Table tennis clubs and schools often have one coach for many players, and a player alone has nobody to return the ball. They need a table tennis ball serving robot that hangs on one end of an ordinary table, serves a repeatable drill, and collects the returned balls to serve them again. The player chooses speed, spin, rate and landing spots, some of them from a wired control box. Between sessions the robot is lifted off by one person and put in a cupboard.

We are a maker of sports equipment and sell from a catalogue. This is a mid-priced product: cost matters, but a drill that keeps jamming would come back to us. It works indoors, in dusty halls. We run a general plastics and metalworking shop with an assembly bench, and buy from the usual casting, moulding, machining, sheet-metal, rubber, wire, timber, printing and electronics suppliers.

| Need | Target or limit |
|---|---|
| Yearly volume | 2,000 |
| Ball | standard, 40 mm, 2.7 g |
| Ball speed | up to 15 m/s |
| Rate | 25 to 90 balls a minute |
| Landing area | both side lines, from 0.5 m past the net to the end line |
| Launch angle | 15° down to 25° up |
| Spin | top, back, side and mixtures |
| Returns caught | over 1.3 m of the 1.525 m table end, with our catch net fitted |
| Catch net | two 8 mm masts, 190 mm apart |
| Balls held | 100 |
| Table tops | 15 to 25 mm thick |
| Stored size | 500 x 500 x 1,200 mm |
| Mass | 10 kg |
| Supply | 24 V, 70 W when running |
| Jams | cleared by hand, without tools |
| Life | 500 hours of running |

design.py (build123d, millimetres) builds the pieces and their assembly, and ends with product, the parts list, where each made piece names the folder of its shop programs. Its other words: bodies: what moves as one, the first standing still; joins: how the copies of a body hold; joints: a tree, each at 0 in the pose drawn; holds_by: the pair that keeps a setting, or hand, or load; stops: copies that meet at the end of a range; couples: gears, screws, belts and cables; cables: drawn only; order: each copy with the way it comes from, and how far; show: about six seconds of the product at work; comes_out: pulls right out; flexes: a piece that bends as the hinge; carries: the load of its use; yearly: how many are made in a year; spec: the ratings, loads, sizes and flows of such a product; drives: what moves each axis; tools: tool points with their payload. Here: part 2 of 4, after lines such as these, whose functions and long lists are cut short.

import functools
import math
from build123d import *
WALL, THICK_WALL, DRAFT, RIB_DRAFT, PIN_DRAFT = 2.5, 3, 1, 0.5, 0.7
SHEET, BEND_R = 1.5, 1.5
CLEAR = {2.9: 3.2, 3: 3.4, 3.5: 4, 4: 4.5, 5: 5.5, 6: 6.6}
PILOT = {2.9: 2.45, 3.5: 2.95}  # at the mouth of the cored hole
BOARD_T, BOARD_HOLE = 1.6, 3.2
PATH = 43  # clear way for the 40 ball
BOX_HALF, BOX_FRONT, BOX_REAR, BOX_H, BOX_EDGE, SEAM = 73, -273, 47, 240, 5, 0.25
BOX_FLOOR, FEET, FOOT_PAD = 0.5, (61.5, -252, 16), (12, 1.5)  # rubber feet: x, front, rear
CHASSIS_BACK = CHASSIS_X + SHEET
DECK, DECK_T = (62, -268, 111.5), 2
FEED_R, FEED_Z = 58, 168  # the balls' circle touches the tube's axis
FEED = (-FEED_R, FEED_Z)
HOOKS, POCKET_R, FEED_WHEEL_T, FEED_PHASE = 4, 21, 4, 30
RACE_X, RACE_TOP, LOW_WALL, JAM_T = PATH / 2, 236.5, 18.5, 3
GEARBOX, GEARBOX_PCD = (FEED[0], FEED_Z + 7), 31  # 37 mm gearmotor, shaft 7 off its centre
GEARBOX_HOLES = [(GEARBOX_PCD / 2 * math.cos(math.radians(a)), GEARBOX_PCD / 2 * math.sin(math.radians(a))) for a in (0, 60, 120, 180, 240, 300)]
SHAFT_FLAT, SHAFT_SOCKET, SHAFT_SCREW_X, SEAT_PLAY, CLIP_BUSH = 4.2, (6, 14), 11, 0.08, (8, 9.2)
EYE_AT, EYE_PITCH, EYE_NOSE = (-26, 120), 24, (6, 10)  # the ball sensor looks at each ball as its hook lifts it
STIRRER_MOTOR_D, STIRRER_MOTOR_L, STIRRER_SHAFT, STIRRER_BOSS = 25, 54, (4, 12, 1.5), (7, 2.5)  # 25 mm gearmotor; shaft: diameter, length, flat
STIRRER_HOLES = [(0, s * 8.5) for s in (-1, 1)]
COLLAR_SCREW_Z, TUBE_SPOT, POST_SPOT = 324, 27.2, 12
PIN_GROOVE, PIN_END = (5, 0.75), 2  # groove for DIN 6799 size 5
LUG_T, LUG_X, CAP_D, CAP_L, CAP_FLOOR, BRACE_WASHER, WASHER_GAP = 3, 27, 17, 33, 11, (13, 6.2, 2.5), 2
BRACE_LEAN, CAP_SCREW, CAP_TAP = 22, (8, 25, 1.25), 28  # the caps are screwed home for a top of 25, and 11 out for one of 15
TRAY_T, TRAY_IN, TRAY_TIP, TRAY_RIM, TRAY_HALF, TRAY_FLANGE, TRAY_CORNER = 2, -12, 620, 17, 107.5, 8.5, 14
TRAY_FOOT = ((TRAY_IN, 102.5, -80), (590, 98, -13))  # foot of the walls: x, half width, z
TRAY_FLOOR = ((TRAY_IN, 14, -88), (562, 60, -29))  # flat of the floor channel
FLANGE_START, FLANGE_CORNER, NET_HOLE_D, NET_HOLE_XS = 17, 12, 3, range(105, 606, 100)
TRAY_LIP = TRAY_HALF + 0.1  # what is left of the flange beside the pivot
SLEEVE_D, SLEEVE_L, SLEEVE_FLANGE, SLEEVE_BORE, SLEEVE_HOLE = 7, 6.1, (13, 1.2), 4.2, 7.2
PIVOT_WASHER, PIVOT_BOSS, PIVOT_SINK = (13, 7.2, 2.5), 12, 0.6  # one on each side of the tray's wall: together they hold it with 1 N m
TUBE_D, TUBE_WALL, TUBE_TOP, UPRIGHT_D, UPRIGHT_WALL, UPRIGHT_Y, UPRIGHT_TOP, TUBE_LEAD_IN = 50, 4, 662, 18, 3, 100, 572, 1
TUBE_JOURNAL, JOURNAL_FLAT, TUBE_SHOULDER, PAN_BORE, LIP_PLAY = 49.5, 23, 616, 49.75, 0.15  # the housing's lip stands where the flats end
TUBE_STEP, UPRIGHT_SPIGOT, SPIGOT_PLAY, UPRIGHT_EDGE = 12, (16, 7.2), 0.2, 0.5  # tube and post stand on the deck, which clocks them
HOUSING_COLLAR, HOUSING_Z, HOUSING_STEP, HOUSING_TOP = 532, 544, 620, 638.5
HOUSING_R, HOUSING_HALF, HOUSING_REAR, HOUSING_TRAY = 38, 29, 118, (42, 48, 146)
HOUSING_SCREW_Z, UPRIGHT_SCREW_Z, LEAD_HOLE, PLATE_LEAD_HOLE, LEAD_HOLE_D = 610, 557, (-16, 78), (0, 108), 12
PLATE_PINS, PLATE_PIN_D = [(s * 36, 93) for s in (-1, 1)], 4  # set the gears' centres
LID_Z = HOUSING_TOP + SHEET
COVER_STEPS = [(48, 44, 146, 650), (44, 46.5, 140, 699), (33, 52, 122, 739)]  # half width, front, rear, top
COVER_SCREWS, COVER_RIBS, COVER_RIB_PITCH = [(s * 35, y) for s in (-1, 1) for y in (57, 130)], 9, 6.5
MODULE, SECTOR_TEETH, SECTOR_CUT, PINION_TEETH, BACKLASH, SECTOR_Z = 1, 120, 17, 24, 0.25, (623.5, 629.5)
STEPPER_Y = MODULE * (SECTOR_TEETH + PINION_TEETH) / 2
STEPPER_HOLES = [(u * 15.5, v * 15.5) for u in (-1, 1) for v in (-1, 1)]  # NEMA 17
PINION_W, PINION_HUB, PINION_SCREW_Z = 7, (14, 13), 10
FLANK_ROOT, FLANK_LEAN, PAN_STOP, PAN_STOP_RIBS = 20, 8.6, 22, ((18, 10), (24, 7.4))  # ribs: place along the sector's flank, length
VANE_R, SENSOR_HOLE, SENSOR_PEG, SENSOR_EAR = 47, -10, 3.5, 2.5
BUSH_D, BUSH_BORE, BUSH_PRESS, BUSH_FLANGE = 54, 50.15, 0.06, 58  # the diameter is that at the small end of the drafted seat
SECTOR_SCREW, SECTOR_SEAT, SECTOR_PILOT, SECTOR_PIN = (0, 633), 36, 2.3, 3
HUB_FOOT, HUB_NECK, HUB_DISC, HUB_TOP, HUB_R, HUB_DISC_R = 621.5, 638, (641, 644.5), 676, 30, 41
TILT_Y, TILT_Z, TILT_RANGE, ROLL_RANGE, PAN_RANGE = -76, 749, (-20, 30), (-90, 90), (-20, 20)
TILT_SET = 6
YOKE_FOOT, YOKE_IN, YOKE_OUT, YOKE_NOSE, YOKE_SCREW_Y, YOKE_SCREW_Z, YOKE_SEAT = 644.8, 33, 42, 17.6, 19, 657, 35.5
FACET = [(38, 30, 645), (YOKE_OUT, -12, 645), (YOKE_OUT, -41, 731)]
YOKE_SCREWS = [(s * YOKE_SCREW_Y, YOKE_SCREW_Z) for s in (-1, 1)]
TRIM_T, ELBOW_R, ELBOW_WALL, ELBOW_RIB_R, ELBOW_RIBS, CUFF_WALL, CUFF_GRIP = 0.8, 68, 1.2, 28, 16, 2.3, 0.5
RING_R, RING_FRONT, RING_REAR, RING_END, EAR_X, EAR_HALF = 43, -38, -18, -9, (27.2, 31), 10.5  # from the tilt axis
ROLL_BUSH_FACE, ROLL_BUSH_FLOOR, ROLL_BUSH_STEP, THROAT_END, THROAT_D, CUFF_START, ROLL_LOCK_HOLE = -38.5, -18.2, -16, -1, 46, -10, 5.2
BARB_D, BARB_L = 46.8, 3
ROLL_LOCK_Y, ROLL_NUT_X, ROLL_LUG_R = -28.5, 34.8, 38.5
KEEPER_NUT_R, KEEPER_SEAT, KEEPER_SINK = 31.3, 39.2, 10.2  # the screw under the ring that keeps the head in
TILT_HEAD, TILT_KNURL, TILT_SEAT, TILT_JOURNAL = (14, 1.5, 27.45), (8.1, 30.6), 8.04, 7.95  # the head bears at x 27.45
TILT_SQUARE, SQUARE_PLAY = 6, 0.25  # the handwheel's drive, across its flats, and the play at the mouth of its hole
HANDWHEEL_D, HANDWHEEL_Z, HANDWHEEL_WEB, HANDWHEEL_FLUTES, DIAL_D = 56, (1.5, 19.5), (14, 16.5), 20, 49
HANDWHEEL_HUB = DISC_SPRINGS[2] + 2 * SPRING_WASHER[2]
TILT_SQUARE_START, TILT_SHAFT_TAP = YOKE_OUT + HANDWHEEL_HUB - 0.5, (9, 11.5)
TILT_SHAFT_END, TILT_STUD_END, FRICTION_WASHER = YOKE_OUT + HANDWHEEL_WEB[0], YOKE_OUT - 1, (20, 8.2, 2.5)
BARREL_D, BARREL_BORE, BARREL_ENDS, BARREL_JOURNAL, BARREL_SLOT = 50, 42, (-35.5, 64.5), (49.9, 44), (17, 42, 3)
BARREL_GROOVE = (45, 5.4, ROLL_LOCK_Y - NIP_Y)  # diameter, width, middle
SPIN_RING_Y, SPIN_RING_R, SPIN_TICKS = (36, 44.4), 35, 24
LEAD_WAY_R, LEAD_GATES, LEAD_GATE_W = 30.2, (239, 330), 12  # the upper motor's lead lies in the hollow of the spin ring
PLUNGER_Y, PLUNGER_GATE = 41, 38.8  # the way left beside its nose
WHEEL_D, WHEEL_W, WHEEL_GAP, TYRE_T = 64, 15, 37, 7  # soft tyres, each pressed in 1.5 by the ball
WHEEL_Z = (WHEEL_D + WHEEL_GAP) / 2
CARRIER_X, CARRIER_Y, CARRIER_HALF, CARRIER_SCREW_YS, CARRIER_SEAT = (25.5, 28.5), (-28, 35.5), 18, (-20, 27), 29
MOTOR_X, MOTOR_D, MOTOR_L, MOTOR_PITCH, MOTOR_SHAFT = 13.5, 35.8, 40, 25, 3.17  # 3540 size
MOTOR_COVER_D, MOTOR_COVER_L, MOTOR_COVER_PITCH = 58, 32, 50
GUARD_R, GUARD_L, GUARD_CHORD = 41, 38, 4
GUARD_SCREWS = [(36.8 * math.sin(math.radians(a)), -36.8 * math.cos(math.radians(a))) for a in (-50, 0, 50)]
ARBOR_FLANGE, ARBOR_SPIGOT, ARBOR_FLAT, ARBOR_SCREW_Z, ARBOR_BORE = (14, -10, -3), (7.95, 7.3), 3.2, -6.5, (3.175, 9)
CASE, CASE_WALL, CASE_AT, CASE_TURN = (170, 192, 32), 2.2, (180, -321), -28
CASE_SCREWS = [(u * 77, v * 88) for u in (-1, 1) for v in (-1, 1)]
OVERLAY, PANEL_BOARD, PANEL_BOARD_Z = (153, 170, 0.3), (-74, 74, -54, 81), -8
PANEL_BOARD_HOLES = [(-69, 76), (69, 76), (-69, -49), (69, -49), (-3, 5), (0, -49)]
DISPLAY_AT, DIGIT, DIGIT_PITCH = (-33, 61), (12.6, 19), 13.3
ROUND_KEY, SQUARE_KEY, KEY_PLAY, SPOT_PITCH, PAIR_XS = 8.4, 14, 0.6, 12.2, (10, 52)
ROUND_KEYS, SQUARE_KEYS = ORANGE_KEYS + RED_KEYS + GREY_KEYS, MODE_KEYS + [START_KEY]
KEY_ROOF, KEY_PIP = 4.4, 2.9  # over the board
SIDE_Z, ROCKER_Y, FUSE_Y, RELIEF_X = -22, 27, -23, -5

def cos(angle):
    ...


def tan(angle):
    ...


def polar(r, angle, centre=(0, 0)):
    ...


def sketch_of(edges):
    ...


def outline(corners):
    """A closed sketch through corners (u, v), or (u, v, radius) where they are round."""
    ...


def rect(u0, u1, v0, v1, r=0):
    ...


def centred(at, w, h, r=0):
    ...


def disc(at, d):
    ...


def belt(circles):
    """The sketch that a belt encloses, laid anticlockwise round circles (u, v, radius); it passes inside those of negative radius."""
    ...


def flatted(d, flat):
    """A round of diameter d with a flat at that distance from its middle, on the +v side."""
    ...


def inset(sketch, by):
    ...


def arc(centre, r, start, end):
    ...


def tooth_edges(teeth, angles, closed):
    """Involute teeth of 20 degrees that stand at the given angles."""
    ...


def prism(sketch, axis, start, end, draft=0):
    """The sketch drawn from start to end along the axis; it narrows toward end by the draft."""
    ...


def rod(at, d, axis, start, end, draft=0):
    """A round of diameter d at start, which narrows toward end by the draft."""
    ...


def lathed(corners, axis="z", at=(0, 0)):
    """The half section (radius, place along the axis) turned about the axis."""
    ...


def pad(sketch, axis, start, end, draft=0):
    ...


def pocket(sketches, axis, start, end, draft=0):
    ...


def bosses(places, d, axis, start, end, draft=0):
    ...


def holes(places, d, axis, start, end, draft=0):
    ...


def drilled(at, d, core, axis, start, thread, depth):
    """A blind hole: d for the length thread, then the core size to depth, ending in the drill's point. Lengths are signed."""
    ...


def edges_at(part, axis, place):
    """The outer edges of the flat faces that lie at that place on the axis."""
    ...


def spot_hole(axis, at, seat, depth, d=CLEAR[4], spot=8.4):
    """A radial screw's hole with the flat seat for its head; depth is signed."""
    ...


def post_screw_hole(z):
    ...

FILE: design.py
def tray_skin(wall, start=TRAY_IN - 40):
    """The outside of a tray, or with a wall the room in it; it runs on past the open end, to start."""

    def level(rows, shrink, lift, r):
        (x0, w0, z0), (x1, w1, z1) = rows
        slope = math.degrees(math.atan2(z1 - z0, x1 - x0))
        half = lambda x: w0 + (w1 - w0) * (x - x0) / (x1 - x0) - shrink
        first, last = start + (TRAY_RIM - z0) / 10, x1 - shrink
        a, b = (first - x0) / cos(slope), (last - x0) / cos(slope)
        face = outline([(a, -half(first), r), (b, -half(last), r), (b, half(last), r), (a, half(first), r)])
        return face.moved(Pos(x0, 0, z0 + lift) * Rot(0, -slope, 0)).outer_wire()

    rim = ((TRAY_IN, TRAY_HALF, TRAY_RIM), (TRAY_TIP - TRAY_FLANGE, TRAY_HALF, TRAY_RIM))
    with BuildPart() as skin:
        add(Solid.make_loft([level(rim, wall * 1.05, 0, TRAY_CORNER - wall), level(TRAY_FOOT, wall * 0.85, wall, TRAY_CORNER - 2 - wall)], ruled=True))
        fillet(min(skin.faces(), key=lambda f: f.normal_at().Z).edges(), 7 - wall)
        add(Solid.make_loft([level(TRAY_FOOT, 10 + wall * 0.5, wall + 0.5, 8), level(TRAY_FLOOR, wall * 0.45, wall, 6)], ruled=True))
    return skin.part


def tray_outline():
    half = TRAY_HALF + TRAY_FLANGE
    side = [(TRAY_IN - 5, TRAY_LIP), (FLANGE_START, TRAY_LIP, 5), (FLANGE_START + half - TRAY_LIP, half), (TRAY_TIP, half, FLANGE_CORNER)]
    return outline([(x, -y, *r) for x, y, *r in side] + side[::-1])


NET_HOLES = [(x, s * (TRAY_HALF + 3.5)) for x in NET_HOLE_XS for s in (-1, 1)]


def make_tray():
    with BuildPart() as tray:
        add(tray_skin(0))
        pad(tray_outline(), "z", TRAY_RIM - TRAY_T, TRAY_RIM)
        add(tray_skin(TRAY_T), mode=Mode.SUBTRACT)
        split(bisect_by=Plane.YZ.offset(TRAY_IN))
        holes([(0, 0)], SLEEVE_HOLE, "y", -2 * TRAY_HALF, 2 * TRAY_HALF)
        holes(NET_HOLES, NET_HOLE_D, "z", TRAY_RIM - TRAY_T - 0.5, TRAY_RIM + 1)
    return tray.part


def make_pivot_sleeve():
    flange, t = SLEEVE_FLANGE
    with BuildPart() as sleeve:
        add(lathed([(SLEEVE_BORE / 2, 0), (SLEEVE_D / 2 - 0.3, 0), (SLEEVE_D / 2, 0.3), (SLEEVE_D / 2, SLEEVE_L), (flange / 2, SLEEVE_L), (flange / 2, SLEEVE_L + t), (SLEEVE_BORE / 2, SLEEVE_L + t)]))
    return sleeve.part


# ================================================================ column and pan drive
def make_ball_tube():
    """Its top is ground for the pan's bush; the flats hold its grease."""
    r, bore, journal, shoulder, top = TUBE_D / 2, TUBE_D / 2 - TUBE_WALL, TUBE_JOURNAL / 2, TUBE_SHOULDER - BOX_H, TUBE_TOP - BOX_H
    with BuildPart() as tube:
        add(lathed([(bore, TUBE_LEAD_IN), (bore + TUBE_LEAD_IN, 0), (r, 0), (r, shoulder), (journal, shoulder), (journal, top), (bore, top)]))
        pocket(rect(TUBE_STEP, r, -r, r), "z", 0, DECK_T)
        pocket([rect(s * JOURNAL_FLAT, s * r, -r, r) for s in (-1, 1)], "z", shoulder, top)
        holes([(0, COLLAR_SCREW_Z - BOX_H)], 4, "x", -TUBE_D, TUBE_D)
        holes([(0, HOUSING_SCREW_Z - BOX_H)], 4, "y", -TUBE_D, 0)
    return tube.part


def make_rear_post():
    """Steadies the pan housing, and carries its leads."""
    r, bore, spigot, edge, top = UPRIGHT_D / 2, UPRIGHT_D / 2 - UPRIGHT_WALL, UPRIGHT_SPIGOT[0] / 2, UPRIGHT_EDGE, UPRIGHT_TOP - BOX_H
    with BuildPart() as post:
        add(lathed([(bore, 0), (spigot - edge, 0), (spigot, edge), (spigot, DECK_T), (r - edge / 2, DECK_T), (r, DECK_T + edge / 2), (r, top - edge), (r - edge, top), (bore, top)]))
        pocket(rect(-r, r, UPRIGHT_SPIGOT[1], r), "z", 0, DECK_T)
        holes([(0, z - BOX_H) for z in (COLLAR_SCREW_Z, UPRIGHT_SCREW_Z)], 3, "y", 0, UPRIGHT_D)
    return post.part


def housing_rim():
    r, half, rear = HOUSING_TRAY
    return belt([(0, 0, r), (half - 8, 44, 8), (half - 8, rear - 8, 8), (8 - half, rear - 8, 8), (8 - half, 44, 8)])


def housing_skin(wall):
    """The outside of the pan housing, or with a wall the room in it."""
    right = [(HOUSING_R - 6.5, 19, 7.5), (HOUSING_HALF + 6, 33, -6), (HOUSING_HALF - 16, HOUSING_REAR - 15, 16)]
    with BuildPart() as skin:
        pad(inset(housing_rim(), wall), "z", HOUSING_TOP, HOUSING_STEP + wall, DRAFT)
        with BuildPart() as sump:
            pad(inset(belt([(0, 0, HOUSING_R), *right, *[(-u, v, r) for u, v, r in right[::-1]]]), wall), "z", HOUSING_STEP + WALL, HOUSING_Z + wall, PIN_DRAFT)
            fillet(edges_at(sump, "z", HOUSING_Z + wall), 4 - wall)
    return skin.part


def housing_screw_holes():
    return [spot_hole("y", (0, HOUSING_SCREW_Z), -TUBE_SPOT, 4, spot=10), post_screw_hole(UPRIGHT_SCREW_Z)]


def housing_eye(grow=0):
    return belt([(0, HOUSING_SCREW_Z + s * 2.5 - 1, 8 + grow) for s in (-1, 1)])


def make_pan_housing():
    with BuildPart() as housing:
        add(housing_skin(0))
        pad(housing_eye(), "y", 4 - HOUSING_R, -HOUSING_R - 2)
        add(housing_skin(WALL), mode=Mode.SUBTRACT)
        add(lathed([(0, HOUSING_COLLAR), (28.4, HOUSING_COLLAR), (28.6, HOUSING_Z + 1), (29.3, HOUSING_Z + 1), (28.3, HOUSING_STEP), (0, HOUSING_STEP)]))
        holes([(0, 0)], TUBE_D + 0.6 + 2 * (TUBE_SHOULDER - HOUSING_COLLAR) * tan(PIN_DRAFT), "z", HOUSING_COLLAR, TUBE_SHOULDER, PIN_DRAFT)
        lip, flat = (TUBE_JOURNAL + LIP_PLAY) / 2, JOURNAL_FLAT + LIP_PLAY
        seat = lathed([(0, TUBE_SHOULDER), (lip + 0.5, TUBE_SHOULDER), (lip + 0.03, TUBE_SHOULDER + 1), (lip, HOUSING_STEP), (0, HOUSING_STEP)])
        add(seat & prism(centred((0, 0), 2 * flat, BUSH_D), "z", TUBE_SHOULDER, HOUSING_STEP, RIB_DRAFT), mode=Mode.SUBTRACT)
        bosses([(0, UPRIGHT_Y)], 25.4, "z", HOUSING_Z + WALL, UPRIGHT_TOP, PIN_DRAFT)
        holes([(0, UPRIGHT_Y)], UPRIGHT_D + 0.95, "z", HOUSING_Z, UPRIGHT_TOP, PIN_DRAFT)
        holes([LEAD_HOLE], LEAD_HOLE_D, "z", HOUSING_Z, HOUSING_Z + WALL)
        for s in (-1, 1):
            flank = Rot(0, 0, -s * PAN_STOP) * Pos(s * FLANK_ROOT, FLANK_ROOT) * Rot(0, 0, -s * FLANK_LEAN)
            add([prism(flank * rect(0, s * length, v - 1.1, v + 1.1), "z", HOUSING_STEP + WALL, SECTOR_Z[1] + 0.5, RIB_DRAFT) for v, length in PAN_STOP_RIBS])
        bosses(COVER_SCREWS, 8, "z", HOUSING_STEP + WALL, HOUSING_TOP, PIN_DRAFT)
        bosses(PLATE_PINS, 5.2, "z", HOUSING_STEP + WALL, HOUSING_TOP, PIN_DRAFT)
        add([lathed([(0, HOUSING_TOP), (PLATE_PIN_D / 2, HOUSING_TOP), (PLATE_PIN_D / 2 - 0.02, LID_Z), (PLATE_PIN_D / 2 - 0.5, LID_Z + 1), (0, LID_Z + 1)], "z", pin) for pin in PLATE_PINS])
        holes(COVER_SCREWS, CLEAR[2.9] + 0.4, "z", HOUSING_TOP, HOUSING_STEP, PIN_DRAFT)
        add(housing_screw_holes(), mode=Mode.SUBTRACT)
    return housing.part


SENSOR_STUD = (0, VANE_R + SENSOR_HOLE)
STEPPER_SCREWS = [(u, STEPPER_Y + v) for u, v in STEPPER_HOLES]


def make_motor_plate():
    """Closes the pan housing, carries the stepper and the home switch, and keeps the hub from lifting."""
    with BuildPart() as plate:
        pad(housing_rim(), "z", 0, SHEET)
        holes([(0, 0)], 2 * HUB_R + 3, "z", 0, SHEET)
        holes([(0, STEPPER_Y)], 22.1, "z", 0, SHEET)
        holes([PLATE_LEAD_HOLE], LEAD_HOLE_D, "z", 0, SHEET)
        holes(PLATE_PINS[:1], PLATE_PIN_D + 0.1, "z", 0, SHEET)
        pocket(belt([(PLATE_PINS[1][0] + s * 0.5, PLATE_PINS[1][1], PLATE_PIN_D / 2 + 0.05) for s in (-1, 1)]), "z", 0, SHEET)
        holes(STEPPER_SCREWS + COVER_SCREWS, CLEAR[3], "z", 0, SHEET)
        holes([SENSOR_STUD], 3, "z", 0, SHEET)
        holes([(0, VANE_R + SENSOR_PEG)], 2.2, "z", 0, SHEET)
    return plate.part


def cover_skin(wall):
    with BuildPart() as skin:
        for half, front, rear, top in COVER_STEPS:
            with BuildPart() as step:
                pad(inset(rect(-half, half, front, rear, 6), wall), "z", LID_Z, top - wall, DRAFT)
                if not wall:
                    fillet(edges_at(step, "z", top), 1.5)
    return skin.part


def make_stepped_cover():
    (_, _, _, ledge), (half, front, rear, top) = COVER_STEPS[1:]
    side = half - (ledge - LID_Z) * tan(DRAFT)
    with BuildPart() as cover:
        add(cover_skin(0))
        ys = [(front + rear) / 2 + (k - (COVER_RIBS - 1) / 2) * COVER_RIB_PITCH for k in range(COVER_RIBS)]
        add([prism(centred((s * (side - 0.8), y), 3.6, 3.6), "z", ledge, top - 5, DRAFT) for s in (-1, 1) for y in ys])
        bosses([(0, (front + rear) / 2)], 22, "z", top, top + 0.6, 30)
        add(cover_skin(2), mode=Mode.SUBTRACT)
        bosses(COVER_SCREWS, 6.8, "z", ledge - 1, LID_Z, RIB_DRAFT)
        holes(COVER_SCREWS, PILOT[2.9], "z", LID_Z, LID_Z + 20, RIB_DRAFT)
    return cover.part


def seat_r(length):
    """The radius of a bush's seat, so far from its small end."""
    return BUSH_D / 2 + length * tan(PIN_DRAFT)


def make_pan_bush():
    """Runs, greased, on the ball tube's journal; its flange stands on the pan housing."""
    bore, grip = PAN_BORE / 2, BUSH_PRESS / 2
    with BuildPart() as bush:
        add(lathed([(bore + 0.5, HOUSING_STEP), (BUSH_FLANGE / 2, HOUSING_STEP), (BUSH_FLANGE / 2, HUB_FOOT), (seat_r(TUBE_TOP - HUB_FOOT) + grip, HUB_FOOT),
                    (seat_r(0.4) + grip, TUBE_TOP - 0.4), (seat_r(0) - 0.4, TUBE_TOP), (bore, TUBE_TOP), (bore, HOUSING_STEP + 0.5)]))
        holes([SECTOR_SCREW], SECTOR_PIN, "x", 0, -HUB_R)
    return bush.part


def make_swivel_hub():
    """Turns on the ball tube, and carries the sector, the cheeks and the elbow."""
    with BuildPart() as hub:
        add(lathed([(0, HUB_FOOT), (HUB_R - (HUB_NECK - HUB_FOOT) * tan(PIN_DRAFT), HUB_FOOT), (HUB_R, HUB_NECK), (HUB_R + 0.9, HUB_NECK), (HUB_R + 1, HUB_DISC[0]), (HUB_DISC_R, HUB_DISC[0]),
                    (HUB_DISC_R - 0.1, HUB_DISC[1], 1), (HUB_R + 0.4, HUB_DISC[1]), (HUB_R - 0.1, HUB_TOP), (0, HUB_TOP)]))
        pad(centred((0, HUB_R), 4, 2), "z", HUB_NECK, HUB_FOOT, RIB_DRAFT)  # key for the sector
        for s in (-1, 1):
            bosses(YOKE_SCREWS, 8, "x", s * 18, s * YOKE_IN, DRAFT)
            add([prism(centred((y, (HUB_DISC[1] + z) / 2 - 0.5), WALL, z - HUB_DISC[1] + 1), "x", s * 18, s * YOKE_IN, DRAFT) for y, z in YOKE_SCREWS])
            holes(YOKE_SCREWS, PILOT[3.5], "x", s * YOKE_IN, s * (YOKE_IN - 11.5), PIN_DRAFT)
        for mouth in (HUB_FOOT, HUB_TOP):  # seats of the bush and of the elbow
            holes([(0, 0)], 2 * seat_r(abs(mouth - TUBE_TOP)), "z", mouth, TUBE_TOP, PIN_DRAFT)
        holes([SECTOR_SCREW], SECTOR_PIN, "x", 0, -HUB_R - 1)
    return hub.part


def make_pan_sector():
    pitch, (low, top), ring = 360 / SECTOR_TEETH, SECTOR_Z, HUB_R + 3.2
    teeth = tooth_edges(SECTOR_TEETH, [90 + (k - (SECTOR_CUT - 1) / 2) * pitch for k in range(SECTOR_CUT)], closed=False)
    flanks = [teeth[-1] @ 1, (-FLANK_ROOT, FLANK_ROOT), (FLANK_ROOT, FLANK_ROOT), teeth[0] @ 0]
    with BuildPart() as sector:
        pad(sketch_of([*teeth, *map(Edge.make_line, flanks, flanks[1:])]), "z", low, top)
        bosses([(0, 0)], 2 * ring + 0.3, "z", low, HUB_NECK, DRAFT)
        pocket(sketch_of([arc((0, 0), 55.5, 69.5, 110.5), Edge.make_line(polar(55.5, 110.5), polar(ring + 0.5, 121)), arc((0, 0), ring + 0.5, 121, 59), Edge.make_line(polar(ring + 0.5, 59), polar(55.5, 69.5))]), "z", low, low + 3)
        pad(centred((0, VANE_R), 4, 1.6), "z", top, top + 5, RIB_DRAFT)  # breaks the home switch's beam
        pad(rect(-SECTOR_SEAT, -HUB_R, -3, 3), "z", low, HUB_NECK, RIB_DRAFT)  # its screw pins the sector to the hub, and ends 1.7 short of the tube
        holes([(-(SECTOR_SEAT + HUB_R) / 2, 0)], 2.6, "z", low, SECTOR_SCREW[1] - 2.6, DRAFT)
        holes([(0, 0)], 2 * HUB_R - 0.06, "z", HUB_NECK, low, PIN_DRAFT)
        holes([SECTOR_SCREW], SECTOR_PILOT, "x", 0, -SECTOR_SEAT)
        pocket(centred((0, HUB_R), 4.1, 2.2), "z", HUB_NECK, low, RIB_DRAFT)
    return sector.part


def make_pan_pinion():
    """A set screw holds it on the stepper's flat."""
    pitch, (hub, top) = 360 / PINION_TEETH, PINION_HUB
    with BuildPart() as pinion:
        pad(sketch_of(tooth_edges(PINION_TEETH, [(k + 0.5) * pitch for k in range(PINION_TEETH)], closed=True)), "z", 0, PINION_W)
        add(lathed([(0, PINION_W), (hub / 2, PINION_W), (hub / 2, top - 0.4), (hub / 2 - 0.4, top), (0, top)]))
        holes([(0, 0)], 5, "z", 0, top)
        holes([(0, PINION_SCREW_Z)], 3, "y", 0, hub)
    return pinion.part


# ================================================================ yoke and tilt
def facet_plane(side):
    """The bevel on a cheek's rear edge; z points out of the cheek."""
    a, b, c = (Vector(side * x, y, z) for x, y, z in FACET)
    return Plane(a, x_dir=(b - a).normalized(), z_dir=(b - a).cross(c - a) * -side)


def cheek_skin(side, wall):
    """The nose's two flats are the tilt's stops."""
    nose = lambda angle, along: polar(along, angle - 90, polar(YOKE_NOSE, angle, (TILT_Y, TILT_Z)))
    up, down = 180 - TILT_RANGE[1] + 0.85, 180 - TILT_RANGE[0] - 0.85
    tip = polar(YOKE_NOSE / cos((down - up) / 2), (up + down) / 2, (TILT_Y, TILT_Z))
    profile = outline([(30, YOKE_FOOT), (-36, 735, 40), (*nose(up, 32), 5), (*tip, YOKE_NOSE), (*nose(down, -32), 5), (-44, 677, 30), (-30, YOKE_FOOT)])
    with BuildPart() as skin:
        pad(inset(profile, wall), "x", side * YOKE_IN, side * (YOKE_IN + 1.5))
        pad(inset(profile, wall), "x", side * (YOKE_IN + 1.5), side * (YOKE_OUT - wall), 6)
        split(bisect_by=facet_plane(side).offset(-wall), keep=Keep.BOTTOM)
    return skin.part


def yoke_cheek(side):
    screws, pivot, inner = YOKE_SCREWS, [(TILT_Y, TILT_Z)], side * YOKE_IN
    with BuildPart() as cheek:
        add(cheek_skin(side, 0))
        add(cheek_skin(side, THICK_WALL), mode=Mode.SUBTRACT)
        bosses(screws[:1], 12, "x", side * (YOKE_OUT - 1), inner, DRAFT)
        bosses(screws[1:], 12, "x", side * (YOKE_SEAT + 2.5), inner, DRAFT)
        bosses(pivot, 24, "x", side * (YOKE_OUT - 1), inner, DRAFT)
        holes(screws, 7.4, "x", side * YOKE_OUT, side * YOKE_SEAT, DRAFT)
        holes(screws, CLEAR[3.5], "x", inner, side * YOKE_OUT)
        holes(pivot, TILT_JOURNAL + 0.42, "x", side * YOKE_OUT, inner, PIN_DRAFT)
        add(lathed([(6.8, side * YOKE_IN), (9.2, side * YOKE_IN), (9, side * (YOKE_OUT - THICK_WALL)), (7, side * (YOKE_OUT - THICK_WALL))], "x", pivot[0]), mode=Mode.SUBTRACT)
    return cheek.part


def make_left_cheek():
    return yoke_cheek(-1)


def make_right_cheek():
    return yoke_cheek(1)


def make_cheek_trim():
    """Bright plate on the cheek's bevel; hides the rear screw."""
    corners = [facet_plane(1).to_local_coords(Vector(*p)) for p in FACET]
    with BuildPart() as trim:
        pad(inset(outline([(p.X, p.Y, 3) for p in corners]), 1.2), "z", 0, TRIM_T)
    return trim.part


TILT_AXIS = Pos(0, TILT_Y, TILT_Z) * Rot(-TILT_SET, 0, 0)
ELBOW_SWEEP = 90 - TILT_SET
ELBOW_TANGENT = ELBOW_R * tan(ELBOW_SWEEP / 2)
ELBOW_CENTRE = (0, -ELBOW_R, TILT_Z + TILT_Y * tan(TILT_SET) - ELBOW_TANGENT)
ELBOW_FOOT, ELBOW_BEND_END = TUBE_TOP + 0.5, -TILT_Y / cos(TILT_SET) - ELBOW_TANGENT  # the second from the tilt axis


def elbow_legs(r, foot, nose):
    """The elbow's bend of radius r, and its two straight ends with the radii of their cuffs."""
    z = ELBOW_CENTRE[2]
    step = lambda cuff, end: [(cuff, end), (r, end + 2)] if cuff > r else []
    return [lathed([(0, ELBOW_FOOT), (foot, ELBOW_FOOT), *step(foot, HUB_TOP), (r, z), (0, z)]),
            Solid.revolve(disc((0, 0), 2 * r).moved(Pos(0, 0, z)), ELBOW_SWEEP, Axis(ELBOW_CENTRE, (1, 0, 0))),
            lathed([(0, CUFF_START), (nose, CUFF_START), *step(nose, THROAT_END), (r, ELBOW_BEND_END), (0, ELBOW_BEND_END)], "y").moved(TILT_AXIS)]


def elbow_folds(root, foot, crest, top):
    """Rings along the bend, foot wide at the radius root and top wide at the radius crest."""
    z = ELBOW_CENTRE[2]
    fold = lathed([(root, z - foot / 2), (crest, z - top / 2), (crest, z + top / 2), (root, z + foot / 2)])
    return [fold.rotate(Axis(ELBOW_CENTRE, (1, 0, 0)), ELBOW_SWEEP * (k + 0.5) / ELBOW_RIBS) for k in range(ELBOW_RIBS)]


def elbow_grooves():
    return elbow_folds(PATH / 2 - 0.5, 1.8, ELBOW_RIB_R - 1, 0.5)

def make_elbow():
    """A bellows: its hollow folds open and close with the tilt, and keep the bore round; a slip coat lets the balls slide."""
    bore, cuff = PATH / 2, THROAT_D / 2 - CUFF_GRIP
    with BuildPart() as elbow:
        add(elbow_legs(bore + ELBOW_WALL, BUSH_D / 2 + CUFF_GRIP, cuff + CUFF_WALL))
        add(elbow_folds(bore + 0.5, 3.6, ELBOW_RIB_R, 2.3))
        add(elbow_legs(bore, bore, cuff), mode=Mode.SUBTRACT)
        add(elbow_grooves(), mode=Mode.SUBTRACT)
    return elbow.part


ROLL_PEG_ANGLE = ROLL_RANGE[1] + math.degrees(math.asin(5 / ROLL_LUG_R))


def keeper_hole():
    return spot_hole("z", (0, ROLL_LOCK_Y), -KEEPER_SEAT, KEEPER_SEAT - BUSH_D / 2 + 3, CLEAR[5], KEEPER_SINK)


def make_tilt_ring():
    """The barrel's bearing, hung in the yoke by two ears."""
    seat, web = BUSH_D / 2, RING_FRONT + THICK_WALL
    with BuildPart() as ring:
        add(lathed([(0, RING_FRONT), (RING_R - 0.4, RING_FRONT, 1.5), (RING_R, RING_REAR), (RING_R - 2.8, RING_REAR), (RING_R - 3.2, web), (seat + 3.4, web), (seat + 3, RING_END), (0, RING_END)], "y"))
        for s in (-1, 1):
            with BuildPart() as ear:
                pad(rect(s * EAR_X[0], s * EAR_X[1], -EAR_HALF, EAR_HALF), "y", web, EAR_HALF, RIB_DRAFT)
                fillet([e for e in edges_at(ear, "y", EAR_HALF) if e.length < 6], EAR_HALF - 1)
        holes([(0, 0)], TILT_SEAT, "x", -RING_R, RING_R)
        # the nuts of the roll lock and of the keeper screw lie in pockets
        pad(rect(seat + 3, RING_R - 2, -6.5, 6.5), "y", web, RING_REAR - 1, RIB_DRAFT)
        pocket(rect(EAR_X[1], ROLL_NUT_X + 4.83, -4.2, 4.2), "y", RING_REAR - 1, ROLL_LOCK_Y - 4.7, RIB_DRAFT)
        holes([(ROLL_LOCK_Y, 0)], CLEAR[5], "x", 0, RING_R + 1)
        pad(rect(-6.5, 6.5, 2 - RING_R, -seat - 3), "y", web, RING_REAR - 1, RIB_DRAFT)
        pocket(rect(-4.2, 4.2, -KEEPER_NUT_R - 4.83, -EAR_X[1]), "y", RING_REAR - 1, ROLL_LOCK_Y - 4.7, RIB_DRAFT)
        add(keeper_hole(), mode=Mode.SUBTRACT)
        add(lathed([(0, RING_FRONT), (seat_r(ROLL_BUSH_STEP - RING_FRONT), RING_FRONT), (seat, ROLL_BUSH_STEP), (seat - 1.6, ROLL_BUSH_STEP), (seat - 1.5, ROLL_BUSH_STEP + 2),
                    (seat + 0.1, ROLL_BUSH_STEP + 2), (EAR_X[0], RING_END), (0, RING_END)], "y"), mode=Mode.SUBTRACT)
        bosses([polar(ROLL_LUG_R, s * ROLL_PEG_ANGLE - 90) for s in (-1, 1)], 5, "y", RING_FRONT, RING_FRONT - 2.5)  # stops of the roll
        pad(outline([(0, SPIN_RING_R + 1), (2, RING_R - 2.5), (-2, RING_R - 2.5)]), "y", RING_FRONT, RING_FRONT - 0.6)  # pointer
    return ring.part


def make_roll_bush():
    """Carries the barrel, and ends in the barbed throat that the elbow is pushed over; the keeper screw pins it."""
    bore, path, throat, grip = BUSH_BORE / 2, PATH / 2, THROAT_D / 2, BUSH_PRESS / 2
    with BuildPart() as bush:
        add(lathed([(bore + 0.5, ROLL_BUSH_FACE), (seat_r(ROLL_BUSH_STEP - ROLL_BUSH_FACE) + grip, ROLL_BUSH_FACE), (seat_r(0.4) + grip, ROLL_BUSH_STEP - 0.4), (seat_r(0) - 0.4, ROLL_BUSH_STEP),
                    (throat, ROLL_BUSH_STEP), (throat, THROAT_END - BARB_L), (BARB_D / 2, THROAT_END - BARB_L), (BARB_D / 2, THROAT_END - BARB_L + 0.5), (throat - 0.4, THROAT_END),
                    (path + 0.5, THROAT_END), (path, THROAT_END - 0.5),
                    (path, ROLL_BUSH_FLOOR), (bore, ROLL_BUSH_FLOOR), (bore, ROLL_BUSH_FACE + 0.5)], "y"))
        holes([(ROLL_LOCK_Y, 0)], ROLL_LOCK_HOLE, "x", 0, BUSH_D)
        holes([(0, ROLL_LOCK_Y)], ROLL_LOCK_HOLE, "z", 0, -BUSH_D)
    return bush.part


def tilt_pin(end):
    """Knurled into an ear from the inside; z is the distance from the head's middle plane."""
    (head, t, face), (knurl, knurl_end), r = TILT_HEAD, TILT_KNURL, TILT_JOURNAL / 2
    return lathed([(0, face - t), (head / 2, face - t), (head / 2, face), (knurl / 2, face), (knurl / 2, knurl_end), (r, knurl_end + 0.3), (r, end - 0.4), (r - 0.4, end), (0, end)])


def make_tilt_shaft():
    with BuildPart() as shaft:
        add(tilt_pin(TILT_SHAFT_END))
        pocket([rect(-5, 5, TILT_SQUARE / 2, 5).rotate(Axis.Z, 90 * k) for k in range(4)], "z", TILT_SQUARE_START, TILT_SHAFT_END)
        drilled((0, 0), 4, 3.3, "z", TILT_SHAFT_END, -TILT_SHAFT_TAP[0], -TILT_SHAFT_TAP[1])
    return shaft.part


def make_tilt_stud():
    with BuildPart() as stud:
        add(tilt_pin(TILT_STUD_END))
        holes([(0, 0)], 5, "z", 0, TILT_STUD_END)
    return stud.part


def rubber_washer(d, bore, t):
    """Squeezed by a fifth in its gap."""
    with BuildPart() as washer:
        bosses([(0, 0)], d, "z", 0, t)
        holes([(0, 0)], bore, "z", 0, t)
    return washer.part


def make_friction_washer():
    return rubber_washer(*FRICTION_WASHER)


def make_brace_washer():
    return rubber_washer(*BRACE_WASHER)


def make_pivot_washer():
    return rubber_washer(*PIVOT_WASHER)


def make_handwheel():
    """Its hub presses the disc springs, which clamp the left cheek to its friction washer with 150 N, also while the knob is slack."""
    r, (low, top), (under, over) = HANDWHEEL_D / 2, HANDWHEEL_Z, HANDWHEEL_WEB
    with BuildPart() as wheel:
        add(lathed([(0, HANDWHEEL_HUB), (7.2, HANDWHEEL_HUB), (7.5, under), (r - 3.2, under), (r - 2.8, low), (r, low), (r - 0.35, top, 1), (DIAL_D / 2 + 0.3, top), (DIAL_D / 2 + 0.2, over), (0, over)]))
        holes([polar(r + 2.2, (k + 0.5) * 360 / HANDWHEEL_FLUTES) for k in range(HANDWHEEL_FLUTES)], 6, "z", top, low, RIB_DRAFT)
        pocket(centred((0, 0), TILT_SQUARE + SQUARE_PLAY, TILT_SQUARE + SQUARE_PLAY, 0.6), "z", HANDWHEEL_HUB, under, RIB_DRAFT)
        holes([(0, 0)], CLEAR[4], "z", under, over)
    return wheel.part


def make_dial():
    """The handwheel's face, with a tick for each 30 degrees of tilt."""
    with BuildPart() as dial:
        bosses([(0, 0)], DIAL_D, "z", 0, WALL)
        add(lathed([(14.5, WALL - 0.5), (15.5, WALL - 0.5), (15.7, WALL), (14.3, WALL)]), mode=Mode.SUBTRACT)
        with BuildSketch(Plane.XY.offset(WALL)):
            with PolarLocations(20, 12):
                Rectangle(5, 1.2)
        extrude(amount=-0.5, mode=Mode.SUBTRACT)
        holes([(0, 0)], CLEAR[4], "z", 0, WALL)
    return dial.part


# ================================================================ head
def make_barrel():
    (muzzle, breech), (groove, width, middle), (journal, shoulder) = BARREL_ENDS, BARREL_GROOVE, BARREL_JOURNAL
    r, j, bore = BARREL_D / 2, journal / 2, BARREL_BORE / 2
    with BuildPart() as barrel:
        add(lathed([(bore, muzzle + 0.5), (bore + 0.5, muzzle), (r - 0.5, muzzle), (r, muzzle + 0.5), (r, shoulder), (j, shoulder), (j, middle - width / 2), (groove / 2, middle - width / 2), (groove / 2, middle + width / 2), (j, middle + width / 2),
                    (j, breech - 0.6), (j - 0.6, breech), (bore + 1, breech), (bore, breech - 1)], "y"))
        pocket(centred((0, 0), *BARREL_SLOT), "z", -r, r)
        holes([(y, 0) for y in CARRIER_SCREW_YS], 4, "x", -r, r)
        holes([(PLUNGER_Y, 0)], 5, "x", 0, r)
    return barrel.part


def lead_gates():
    gate = rect(LEAD_WAY_R, SPIN_RING_R + 1, -LEAD_GATE_W / 2, LEAD_GATE_W / 2)
    return [prism(gate.rotate(Axis.Z, angle), "y", SPIN_RING_Y[1], SPIN_RING_Y[0] + WALL, DRAFT) for angle in LEAD_GATES]


def make_spin_ring():
    """The roll's scale and its stop lug; it keeps the upper motor's lead away from the wheels."""
    (front, rear), r, bore = SPIN_RING_Y, SPIN_RING_R, BARREL_D / 2 + 0.2
    with BuildPart() as ring:
        add(lathed([(bore + 0.1, front), (r - 1.5, front), (r - 0.15, front + 1.5), (r, rear), (r - 2.4, rear), (r - 2.6, front + WALL), (bore + 2.8, front + WALL), (bore + 2.6, rear), (bore, rear)], "y"))
        pad(outline([(-2.5, 1.5 - r), (-2.5, -ROLL_LUG_R - 2.5, 2), (2.5, -ROLL_LUG_R - 2.5, 2), (2.5, 1.5 - r)]), "y", rear, rear - 2.8)
        pocket([centred((r - 4, 0), 6, 1.2).rotate(Axis.Z, k * 360 / SPIN_TICKS) for k in range(SPIN_TICKS)], "y", front, front + 0.6)
        add(lead_gates(), mode=Mode.SUBTRACT)
        holes([(PLUNGER_Y, 0)], 5.1, "x", 0, r + 1)
    return ring.part


CARRIER_COVER_SCREWS = [(s * MOTOR_COVER_PITCH / 2, 0) for s in (-1, 1)]
MOTOR_HOLES = [(0, s * MOTOR_PITCH / 2) for s in (-1, 1)]


def make_carrier():
    """Drawn for the lower wheel; the upper one is the same, turned half round the barrel."""
    (inner, outer), wheel = CARRIER_X, (0, -WHEEL_Z)
    on_wheel = lambda places: [(u, v - WHEEL_Z) for u, v in places]
    saddle, screws = rect(*CARRIER_Y, -CARRIER_HALF, CARRIER_HALF, 3), [(y, 0) for y in CARRIER_SCREW_YS]
    with BuildPart() as carrier:
        pad(rect(*CARRIER_Y, -WHEEL_Z + 8, CARRIER_HALF, 3), "x", -outer, -inner)
        bosses([wheel], 2 * GUARD_R, "x", -outer, -inner)
        pad(saddle, "x", -inner, -18, DRAFT)
        pocket(inset(saddle, WALL), "x", -18, -inner, DRAFT)
        bosses(screws, 9, "x", -inner, -22, DRAFT)
        pocket(belt([(0, 0, BARREL_D / 2), (0, BARREL_D, BARREL_D / 2)]), "y", CARRIER_Y[0] - 1, CARRIER_Y[1] + 1)  # open on one side: the wheel enters its slot
        bosses(screws, 9, "x", -outer, -CARRIER_SEAT)
        holes(screws, CLEAR[4], "x", -CARRIER_SEAT, -20)
        bosses([wheel], MOTOR_D + 6.4, "x", -inner, THICK_WALL - MOTOR_X, DRAFT)
        holes([wheel], MOTOR_D + 0.8, "x", -outer, -MOTOR_X, DRAFT)
        holes([wheel], 13.1, "x", -MOTOR_X, 0)
        holes(on_wheel(MOTOR_HOLES), CLEAR[3], "x", -MOTOR_X, 0)
        holes(on_wheel(CARRIER_COVER_SCREWS + GUARD_SCREWS), CLEAR[2.9], "x", -outer, -inner)
    return carrier.part


MOTOR_LEAD_ANGLE, MOTOR_SOCKET, MOTOR_PLUG_END = -22, (7, 6), 38  # width and height of the socket


def motor_lead_notch():
    """Traps the motor's socket against the carrier."""
    r, half, top = MOTOR_COVER_D / 2, MOTOR_SOCKET[0] / 2 + 0.1, MOTOR_SOCKET[1] + 0.1
    return prism(outline([(-half - 0.15, -1), (half + 0.15, -1), (half, top), (-half, top)]), "x", r - 3.5, r + 1).rotate(Axis.Z, MOTOR_LEAD_ANGLE)


def make_motor_cover():
    r = MOTOR_COVER_D / 2
    with BuildPart() as cover:
        add(lathed([(0, MOTOR_COVER_L), (r - 0.5, MOTOR_COVER_L, 2.5), (r, 0), (r - 2, 0), (r - 2.5, MOTOR_COVER_L - 2, 1), (0, MOTOR_COVER_L - 2)]))
        bosses(CARRIER_COVER_SCREWS, 6.8, "z", MOTOR_COVER_L - 1.5, 0, RIB_DRAFT)
        holes(CARRIER_COVER_SCREWS, PILOT[2.9], "z", 0, 10, PIN_DRAFT)
        holes([(u * 0.97, v) for u, v in CARRIER_COVER_SCREWS], 3.4, "z", MOTOR_COVER_L, 12, RIB_DRAFT)
        add(motor_lead_notch(), mode=Mode.SUBTRACT)
    return cover.part


def guard_room():
    return rod((0, 0), 2 * GUARD_R - 4, "z", 0, GUARD_L - 2, DRAFT)


def make_guard():
    with BuildPart() as guard:
        pad(flatted(2 * GUARD_R, GUARD_CHORD), "z", 0, GUARD_L, DRAFT)
        fillet([e for e in edges_at(guard, "z", GUARD_L) if e.geom_type != GeomType.LINE], 1.5)
        add(guard_room(), mode=Mode.SUBTRACT)
        bosses(GUARD_SCREWS, 6.7, "z", GUARD_L - 1.5, 0, RIB_DRAFT)
        holes(GUARD_SCREWS, PILOT[2.9] + 0.1, "z", 0, 10, PIN_DRAFT)
        holes(GUARD_SCREWS, 3.2, "z", GUARD_L, 12, RIB_DRAFT)
    return guard.part


def make_wheel_arbor():
    (flange, low, shoulder), (spigot, top), (bore, depth) = ARBOR_FLANGE, ARBOR_SPIGOT, ARBOR_BORE
    with BuildPart() as arbor:
        add(lathed([(0, low), (flange / 2 - 0.3, low), (flange / 2, low + 0.3), (flange / 2, shoulder), (spigot / 2, shoulder), (spigot / 2, top - 0.4), (spigot / 2 - 0.4, top), (0, top)]))
        pocket(rect(-5, 5, ARBOR_FLAT, 5), "z", shoulder, top)
        holes([(0, 0)], 3, "z", low, top)
        holes([(0, 0)], bore, "z", low, low + depth)
        holes([(0, ARBOR_SCREW_Z)], 3, "y", 0, flange)
    return arbor.part


def make_wheel_hub():
    r, half, low = WHEEL_D / 2 - TYRE_T, WHEEL_W / 2, ARBOR_FLANGE[2]
    with BuildPart() as hub:
        add(lathed([(0, half), (r - 0.15, half), (r, -half), (r - 2.2, -half), (r - 2.5, half - WALL, 1), (6.8, half - WALL, 1), (6.5, low), (0, low)]))
        pocket(flatted(ARBOR_SPIGOT[0] + 0.3, ARBOR_FLAT + 0.15), "z", low, half, RIB_DRAFT)
    return hub.part


def make_tyre():
    r, half = WHEEL_D / 2, WHEEL_W / 2
    with BuildPart() as tyre:
        add(lathed([(r - TYRE_T - 0.15, half), (r, half, 1.5), (r, -half, 1.5), (r - TYRE_T, -half)]))
    return tyre.part


# ================================================================ control box
def display_window():
    return centred(DISPLAY_AT, 2 * DIGIT_PITCH + DIGIT[0] + 1, DIGIT[1] + 1, 0.5)


def panel_openings():
    return [disc(at, ROUND_KEY + KEY_PLAY) for at in ROUND_KEYS] + [centred(at, SQUARE_KEY + KEY_PLAY, SQUARE_KEY + KEY_PLAY, 2.3) for at in SQUARE_KEYS] + [display_window()]


def case_side_holes():
    w, h = CASE[0] / 2, CASE[1] / 2
    return [prism(centred((ROCKER_Y, SIDE_Z), 19.1, 12.8), "x", w - 4, w + 60), rod((FUSE_Y, SIDE_Z), 12.1, "x", w - 4, w + 60), rod((RELIEF_X, SIDE_Z), 9, "y", h - 4, h + 60)]


def make_control_case():
    w, h, depth = CASE
    body = centred((0, 0), w, h, 6)
    with BuildPart() as case:
        pad(body, "z", -depth, 0, DRAFT)
        fillet(edges_at(case, "z", 0), 3)
        pocket(inset(body, CASE_WALL), "z", -depth, -CASE_WALL, DRAFT)
        pocket(panel_openings(), "z", -CASE_WALL - 1, 1)
        bosses(CASE_SCREWS, 6.4, "z", -1, -depth, RIB_DRAFT)
        holes(CASE_SCREWS, PILOT[2.9], "z", -depth, 22 - depth, RIB_DRAFT)
        bosses(PANEL_BOARD_HOLES, 6.5, "z", -1, PANEL_BOARD_Z, RIB_DRAFT)
        holes(PANEL_BOARD_HOLES, PILOT[2.9], "z", PANEL_BOARD_Z, -1.6)
        add(case_side_holes(), mode=Mode.SUBTRACT)
    return case.part


def make_control_back():
    body = centred((0, 0), *CASE[:2], 6)
    with BuildPart() as back:
        pad(body, "z", 0, -CASE_WALL, DRAFT)
        pad(inset(body, CASE_WALL + 0.2), "z", 0, 1.5)
        pocket(inset(body, CASE_WALL + 1.7), "z", 0, 1.5)
        holes(CASE_SCREWS, CLEAR[2.9], "z", 0, -CASE_WALL)
    return back.part


def make_overlay():
    with BuildPart() as overlay:
        pad(centred((0, 0), *OVERLAY[:2], 3), "z", 0, OVERLAY[2])
        pocket(panel_openings(), "z", 0, OVERLAY[2])
    return overlay.part


def key(size, corner):
    """A silicone key stands on the board; its thin skirt folds, and its pip, 0.4 over the switch, presses it."""
    shape = lambda grow: centred((0, 0), size + 2 * grow, size + 2 * grow, corner + grow) if corner else disc((0, 0), size + 2 * grow)
    shoulder = -PANEL_BOARD_Z - CASE_WALL
    with BuildPart() as cap:
        pad(shape(1.6), "z", 0, shoulder, 6)
        pad(shape(0), "z", shoulder, 1.5 - PANEL_BOARD_Z, DRAFT)
        fillet(edges_at(cap, "z", 1.5 - PANEL_BOARD_Z), 0.8)
        pocket(shape(1.1), "z", 0, KEY_ROOF, 6)
        bosses([(0, 0)], 4, "z", KEY_ROOF, KEY_PIP, 6)
    return cap.part


def make_round_key():
    return key(ROUND_KEY, 0)


def make_square_key():
    return key(SQUARE_KEY, 2)


def make_panel_board():
    with BuildPart() as board:
        pad(rect(*PANEL_BOARD), "z", 0, BOARD_T)
        holes(PANEL_BOARD_HOLES, BOARD_HOLE, "z", 0, BOARD_T)
    return board.part


# ================================================================ bought parts
def hexagon(across):
    return outline([polar(across / 2 / cos(30), 60 * k) for k in range(6)])


@functools.cache
def button_screw(d, length):
    head, h, socket = {3: (5.7, 1.65, 2), 4: (7.6, 2.2, 2.5), 5: (9.5, 2.75, 3), 6: (10.5, 3.3, 4)}[d]
    with BuildPart() as screw:
        add(lathed([(0, -length), (d * 0.38, -length), (d / 2, d * 0.12 - length), (d / 2, 0), (head / 2, 0), (head / 2, h * 0.55, h * 0.45), (head * 0.25, h), (0, h)]))
        pocket(hexagon(socket), "z", h, h * 0.35)
    return screw.part


@functools.cache
def tapping_screw(d, length):
    head, h = {2.9: (5.5, 2.4), 3.5: (6.6, 2.9)}[d]
    with BuildPart() as screw:
        add(lathed([(0, -length), (d * 0.1, -length), (d / 2, d * 0.8 - length), (d / 2, 0), (head / 2, 0), (head / 2, h, h * 0.5), (0, h)]))
        pocket([centred((0, 0), d, 0.6), centred((0, 0), 0.6, d)], "z", h, h * 0.5)
    return screw.part


@functools.cache
def set_screw(d, length):
    with BuildPart() as screw:
        add(lathed([(0, -length), (d * 0.38, -length), (d / 2, d * 0.12 - length), (d / 2, 0), (0, 0)]))
        pocket(hexagon(d / 2), "z", 0, -1.5)
    return screw.part


@functools.cache
def ring(d, bore, low, top):
    """Washers, inserts and standoffs."""
    with BuildPart() as part:
        bosses([(0, 0)], d, "z", low, top)
        holes([(0, 0)], bore, "z", low, top)
    return part.part


@functools.cache
def nut(d, across, height):
    with BuildPart() as part:
        pad(hexagon(across), "z", 0, height)
        holes([(0, 0)], d, "z", 0, height)
    return part.part


def make_foot_pad():
    with BuildPart() as foot:
        bosses([(0, 0)], FOOT_PAD[0], "z", 0, -FOOT_PAD[1], 15)
    return foot.part


def make_stop_bolt():
    with BuildPart() as bolt:
        pad(hexagon(10), "z", 0, 4)
        bosses([(0, 0)], 6, "z", 0, -16)
    return bolt.part


def make_clinch_nut(d, shank, body, height):
    with BuildPart() as part:
        add(lathed([(d / 2, -0.9), (shank / 2, -0.9), (shank / 2, 0), (body / 2, 0), (body / 2, height), (d / 2, height)]))
    return part.part


def make_stud():
    with BuildPart() as stud:
        add(lathed([(0, 0), (1.5, 0), (1.5, 7.6), (1.15, 8), (0, 8)]))
    return stud.part


def make_e_clip():
    with BuildPart() as clip:
        add(ring(11, PIN_GROOVE[0], 0, 0.7))
        pocket(outline([(0, -2.1), (6, -2.7), (6, 2.7), (0, 2.1)]), "z", 0, 0.7)
    return clip.part


@functools.cache
def knob(d, length, size, height):
    """Thumb screws and lock knobs: a collar, a fluted head and a stud."""
    with BuildPart() as part:
        add(lathed([(0, -length), (d / 2, -length), (d / 2, 0), (size * 0.33, 0), (size * 0.33, height * 0.45), (size / 2, height * 0.45), (size / 2, height, 1), (0, height)]))
        holes([polar(size * 0.56, 30 * k) for k in range(12)], size * 0.2, "z", 0, height)
    return part.part


def make_cap_screw():
    d, length, _ = CAP_SCREW
    with BuildPart() as screw:
        add(lathed([(0, -length), (d / 2 - 0.6, -length), (d / 2, 0.6 - length), (d / 2, 0), (6.5, 0), (6.5, 7.2), (5.8, 8), (0, 8)]))
        pocket(hexagon(6), "z", 8, 3.6)
    return screw.part


def make_feed_bush():
    bore, r = (d / 2 for d in CLIP_BUSH)
    with BuildPart() as bush:
        add(lathed([(bore, 0.6), (7.5, 0.6), (7.5, 0), (r, 0), (r, -JAM_T - 0.2), (r + 0.6, -JAM_T - 0.2), (r, -JAM_T - 0.8), (bore, -JAM_T - 0.8)]))
    return bush.part


GEARMOTOR_HOLES = [(u, v + GEARBOX[1] - FEED_Z) for u, v in GEARBOX_HOLES]


def make_gearmotor():
    """Its face lies at z = 0, and its shaft points to -z."""
    centre = (0, GEARBOX[1] - FEED_Z)
    with BuildPart() as motor:
        add(lathed([(0, 0), (18.5, 0), (18.5, 26.5), (16.5, 26.5), (16.5, 49.5, 1.5), (5, 49.5), (5, 52), (0, 52)], "z", centre))
        bosses([(0, 0)], 12, "z", 0, -6)
        holes([(0, 0)], 6.06, "z", -6, 10)
        holes(GEARMOTOR_HOLES, 3, "z", 0, 6)
        for s in (-1, 1):
            pad(centred((s * 12, centre[1]), 0.6, 3), "z", 49, 54)
    return motor.part


def make_stirrer_motor():
    """Its face lies at z = 0, and its shaft points to -z."""
    r, (boss, boss_h) = STIRRER_MOTOR_D / 2, STIRRER_BOSS
    with BuildPart() as motor:
        add(lathed([(0, -boss_h), (boss / 2, -boss_h), (boss / 2, 0), (r, 0), (r, 23), (r - 0.3, 23), (r - 0.3, STIRRER_MOTOR_L, 1), (0, STIRRER_MOTOR_L)]))
        holes([(0, 0)], STIRRER_SHAFT[0] + 0.06, "z", -boss_h, 10)
        holes(STIRRER_HOLES, 3, "z", 0, 6)
        pad(centred((8, 0), 4.5, 6), "z", STIRRER_MOTOR_L, STIRRER_MOTOR_L + 3)
    return motor.part


def make_ball_sensor():
    """Its flange lies on z = 0, and it looks along -z."""
    with BuildPart() as sensor:
        pad(belt([(0, s * EYE_PITCH / 2, 3.8) for s in (-1, 1)]), "z", 0, 2)
        pad(centred((0, 0), *EYE_NOSE, 0.6), "z", 0, RACE_X + 0.5 - CHASSIS_BACK)
        pad(centred((0, 0), 7.6, 12), "z", 2, 9)
        holes([(0, s * EYE_PITCH / 2) for s in (-1, 1)], 3.2, "z", 0, 2)
    return sensor.part


def make_motor_socket():
    """Two poles, keyed, with the lead's plug in it; its flanges lie either side of the motor cover's wall."""
    (width, height), r = MOTOR_SOCKET, MOTOR_COVER_D / 2
    with BuildPart() as socket:
        pad(rect(r - 7, r + 2, -width / 2, width / 2), "z", 0, height)
        for x in (r - 3.7, r + 0.1):
            pad(rect(x, x + 1, -width / 2 - 1.5, width / 2 + 1.5), "z", 0, height + 1.2)
        pad(rect(r + 2, MOTOR_PLUG_END, 0.5 - width / 2, width / 2 - 0.5), "z", 0.5, height - 0.5)
    return socket.part


def motor_shaft(d, start, end, flat=0, flat_length=0):
    with BuildPart() as shaft:
        bosses([(0, 0)], d, "z", start, end)
        if flat:
            pocket(rect(-d, d, flat, d), "z", end, end + flat_length)
    return shaft.part


def make_stepper():
    """NEMA 17; its face lies at z = 0, and its shaft points to -z."""
    body = lambda cut: outline([(u * a, v * b) for u, v in ((1, 1), (-1, 1), (-1, -1), (1, -1)) for a, b in ((21, 21 - cut), (21 - cut, 21))[:: u * v]])
    with BuildPart() as motor:
        for cut, low, top in ((3, 0, 8), (5.5, 8, 29), (3, 29, 38)):
            pad(body(cut), "z", low, top)
        bosses([(0, 0)], 22, "z", 0, -2)
        pad(rect(-8, 8, 21, 26), "z", 29, 37)
        holes([(0, 0)], 5.06, "z", -2, 30)
        holes(STEPPER_HOLES, 3, "z", 0, 6)
    return motor.part


def make_home_switch():
    """Hangs from z = 0 by one ear and a peg, its slot along x."""
    with BuildPart() as switch:
        pad(rect(-3, 3, SENSOR_HOLE - 3, 0, 2.9), "z", 0, -SENSOR_EAR)
        bosses([(0, SENSOR_PEG)], 2, "z", 0, 1.2)
        pad(centred((0, 0), 6, 12), "z", 0, -8.5)
        pocket(centred((0, 0), 8, 3.1), "z", -SENSOR_EAR - 0.5, -9)
        holes([(0, SENSOR_HOLE)], 3.2, "z", 0, -SENSOR_EAR)
    return switch.part


def make_wheel_motor():
    """Its face lies at z = 0, and its shaft points to +z."""
    r = MOTOR_D / 2
    with BuildPart() as motor:
        add(lathed([(0, 3), (6.5, 3), (6.5, 0), (r, 0, 1), (r, -MOTOR_L, 1), (6.5, -MOTOR_L), (6.5, -MOTOR_L - 3), (0, -MOTOR_L - 3)]))
        holes([(0, 0)], MOTOR_SHAFT + 0.06, "z", 3, -MOTOR_L)
        holes(MOTOR_HOLES, 3, "z", 0, -5)
        for s in (-1, 1):
            pad(centred((0, s * 13), 3, 0.6), "z", 1 - MOTOR_L, -MOTOR_L - 3.5)
    return motor.part


def make_plunger():
    """Its sprung nose holds the next ball back from the wheels."""
    with BuildPart() as plunger:
        add(lathed([(0, -14), (1.3, -14, 1.2), (1.3, -12), (2.5, -12), (2.5, 0), (0, 0)]))
        pocket(hexagon(2.5), "z", 0, -2)
    return plunger.part


def make_jack():
    with BuildPart() as jack:
        add(lathed([(0, -13), (3.25, -13), (3.25, -8), (4, -8), (4, 0), (5, 0), (5, 2), (2.8, 2), (2.8, -7), (1, -7), (1, 0), (0, 0)]))
    return jack.part


def make_control_socket():
    """GX12, six poles, with the cable's plug in it."""
    with BuildPart() as socket:
        add(lathed([(0, -13), (4.5, -13), (4.5, -8), (6, -8), (6, 0), (7.5, 0), (7.5, 2), (6, 2), (6, 4), (7.5, 4), (7.5, 11), (5.8, 11), (5.8, 24), (4, 28), (0, 28)]))
    return socket.part


def make_rocker():
    with BuildPart() as rocker:
        pad(centred((0, 0), 21, 15), "z", 0, 2)
        pad(centred((0, 0), 19, 12.7), "z", 0, -11)
        pad(centred((0, 0), 7.8, 4.8), "z", -11, -17)
        pad(outline([(-8.3, 2), (8.3, 2), (8.3, 3), (-8.3, 5)]), "y", -5, 5)
    return rocker.part


def make_fuse_holder():
    with BuildPart() as holder:
        add(lathed([(0, -24), (4.5, -24), (4.5, -10), (6, -10), (6, 0), (7.5, 0), (7.5, 2), (5.5, 2), (5.5, 7, 1), (0, 7)]))
    return holder.part


def make_strain_relief():
    with BuildPart() as sleeve:
        add(lathed([(2.5, -5), (5.5, -5), (6, -CASE_WALL - 0.2), (4.5, -CASE_WALL - 0.2), (4.5, 0), (6.5, 0), (6.5, 4), (3.6, 32), (2.5, 32)]))
    return sleeve.part


def make_grommet(sheet):
    r = LEAD_HOLE_D / 2
    with BuildPart() as grommet:
        add(lathed([(4, -2), (r, -2), (r + 1, -0.1), (r, -0.1), (r, sheet), (8, sheet), (8, sheet + 2, 1), (4, sheet + 2)]))
    return grommet.part


def make_post_grommet():
    """Slit like the others."""
    r = UPRIGHT_D / 2 - UPRIGHT_WALL + 0.2
    with BuildPart() as grommet:
        add(lathed([(4.7, -6), (r - 0.5, -6), (r, -5), (r, 0), (8, 0), (8, 1.5, 0.6), (4.7, 1.5, 0.8)]))
    return grommet.part


def make_lead_grip():
    r = LEAD_HOLE_D / 2 - 0.05
    with BuildPart() as grip:
        add(lathed([(1.75, -1.5), (r + 1.5, -1.5), (r + 1.5, 0), (r, 0), (r, WALL + 0.1), (r + 0.65, WALL + 0.1), (r - 0.35, 5), (1.75, 5)]))
    return grip.part


def make_digit():
    with BuildPart() as digit:
        pad(centred((0, 0), *DIGIT), "z", 0, -PANEL_BOARD_Z)
        segments = [centred((0, v), 5.4, 1.3) for v in (-6.6, 0, 6.6)] + [centred((u, v), 1.3, 5.2) for u in (-3.6, 3.6) for v in (-3.3, 3.3)]
        pocket(segments, "z", -PANEL_BOARD_Z, -PANEL_BOARD_Z - 0.4)
    return digit.part


# ================================================================ places
WAYS = {"+x": (1, 0, 0), "-x": (-1, 0, 0), "+y": (0, 1, 0), "-y": (0, -1, 0), "+z": (0, 0, 1), "-z": (0, 0, -1)}


def on(way, place, points):
    """Places on the plane at that place of an axis, each with its z along the way."""
    axis = way[1]
    origins = [{"x": (place, u, v), "y": (u, place, v), "z": (u, v, place)}[axis] for u, v in points]
    return [Plane(o, x_dir=(0, 1, 0) if axis == "x" else (1, 0, 0), z_dir=WAYS[way]).location for o in origins]


def at(way, place, point=(0, 0)):
    return on(way, place, [point])[0]


FEED_AXIS = at("+x", 0, FEED) * Rot(0, 0, FEED_PHASE)
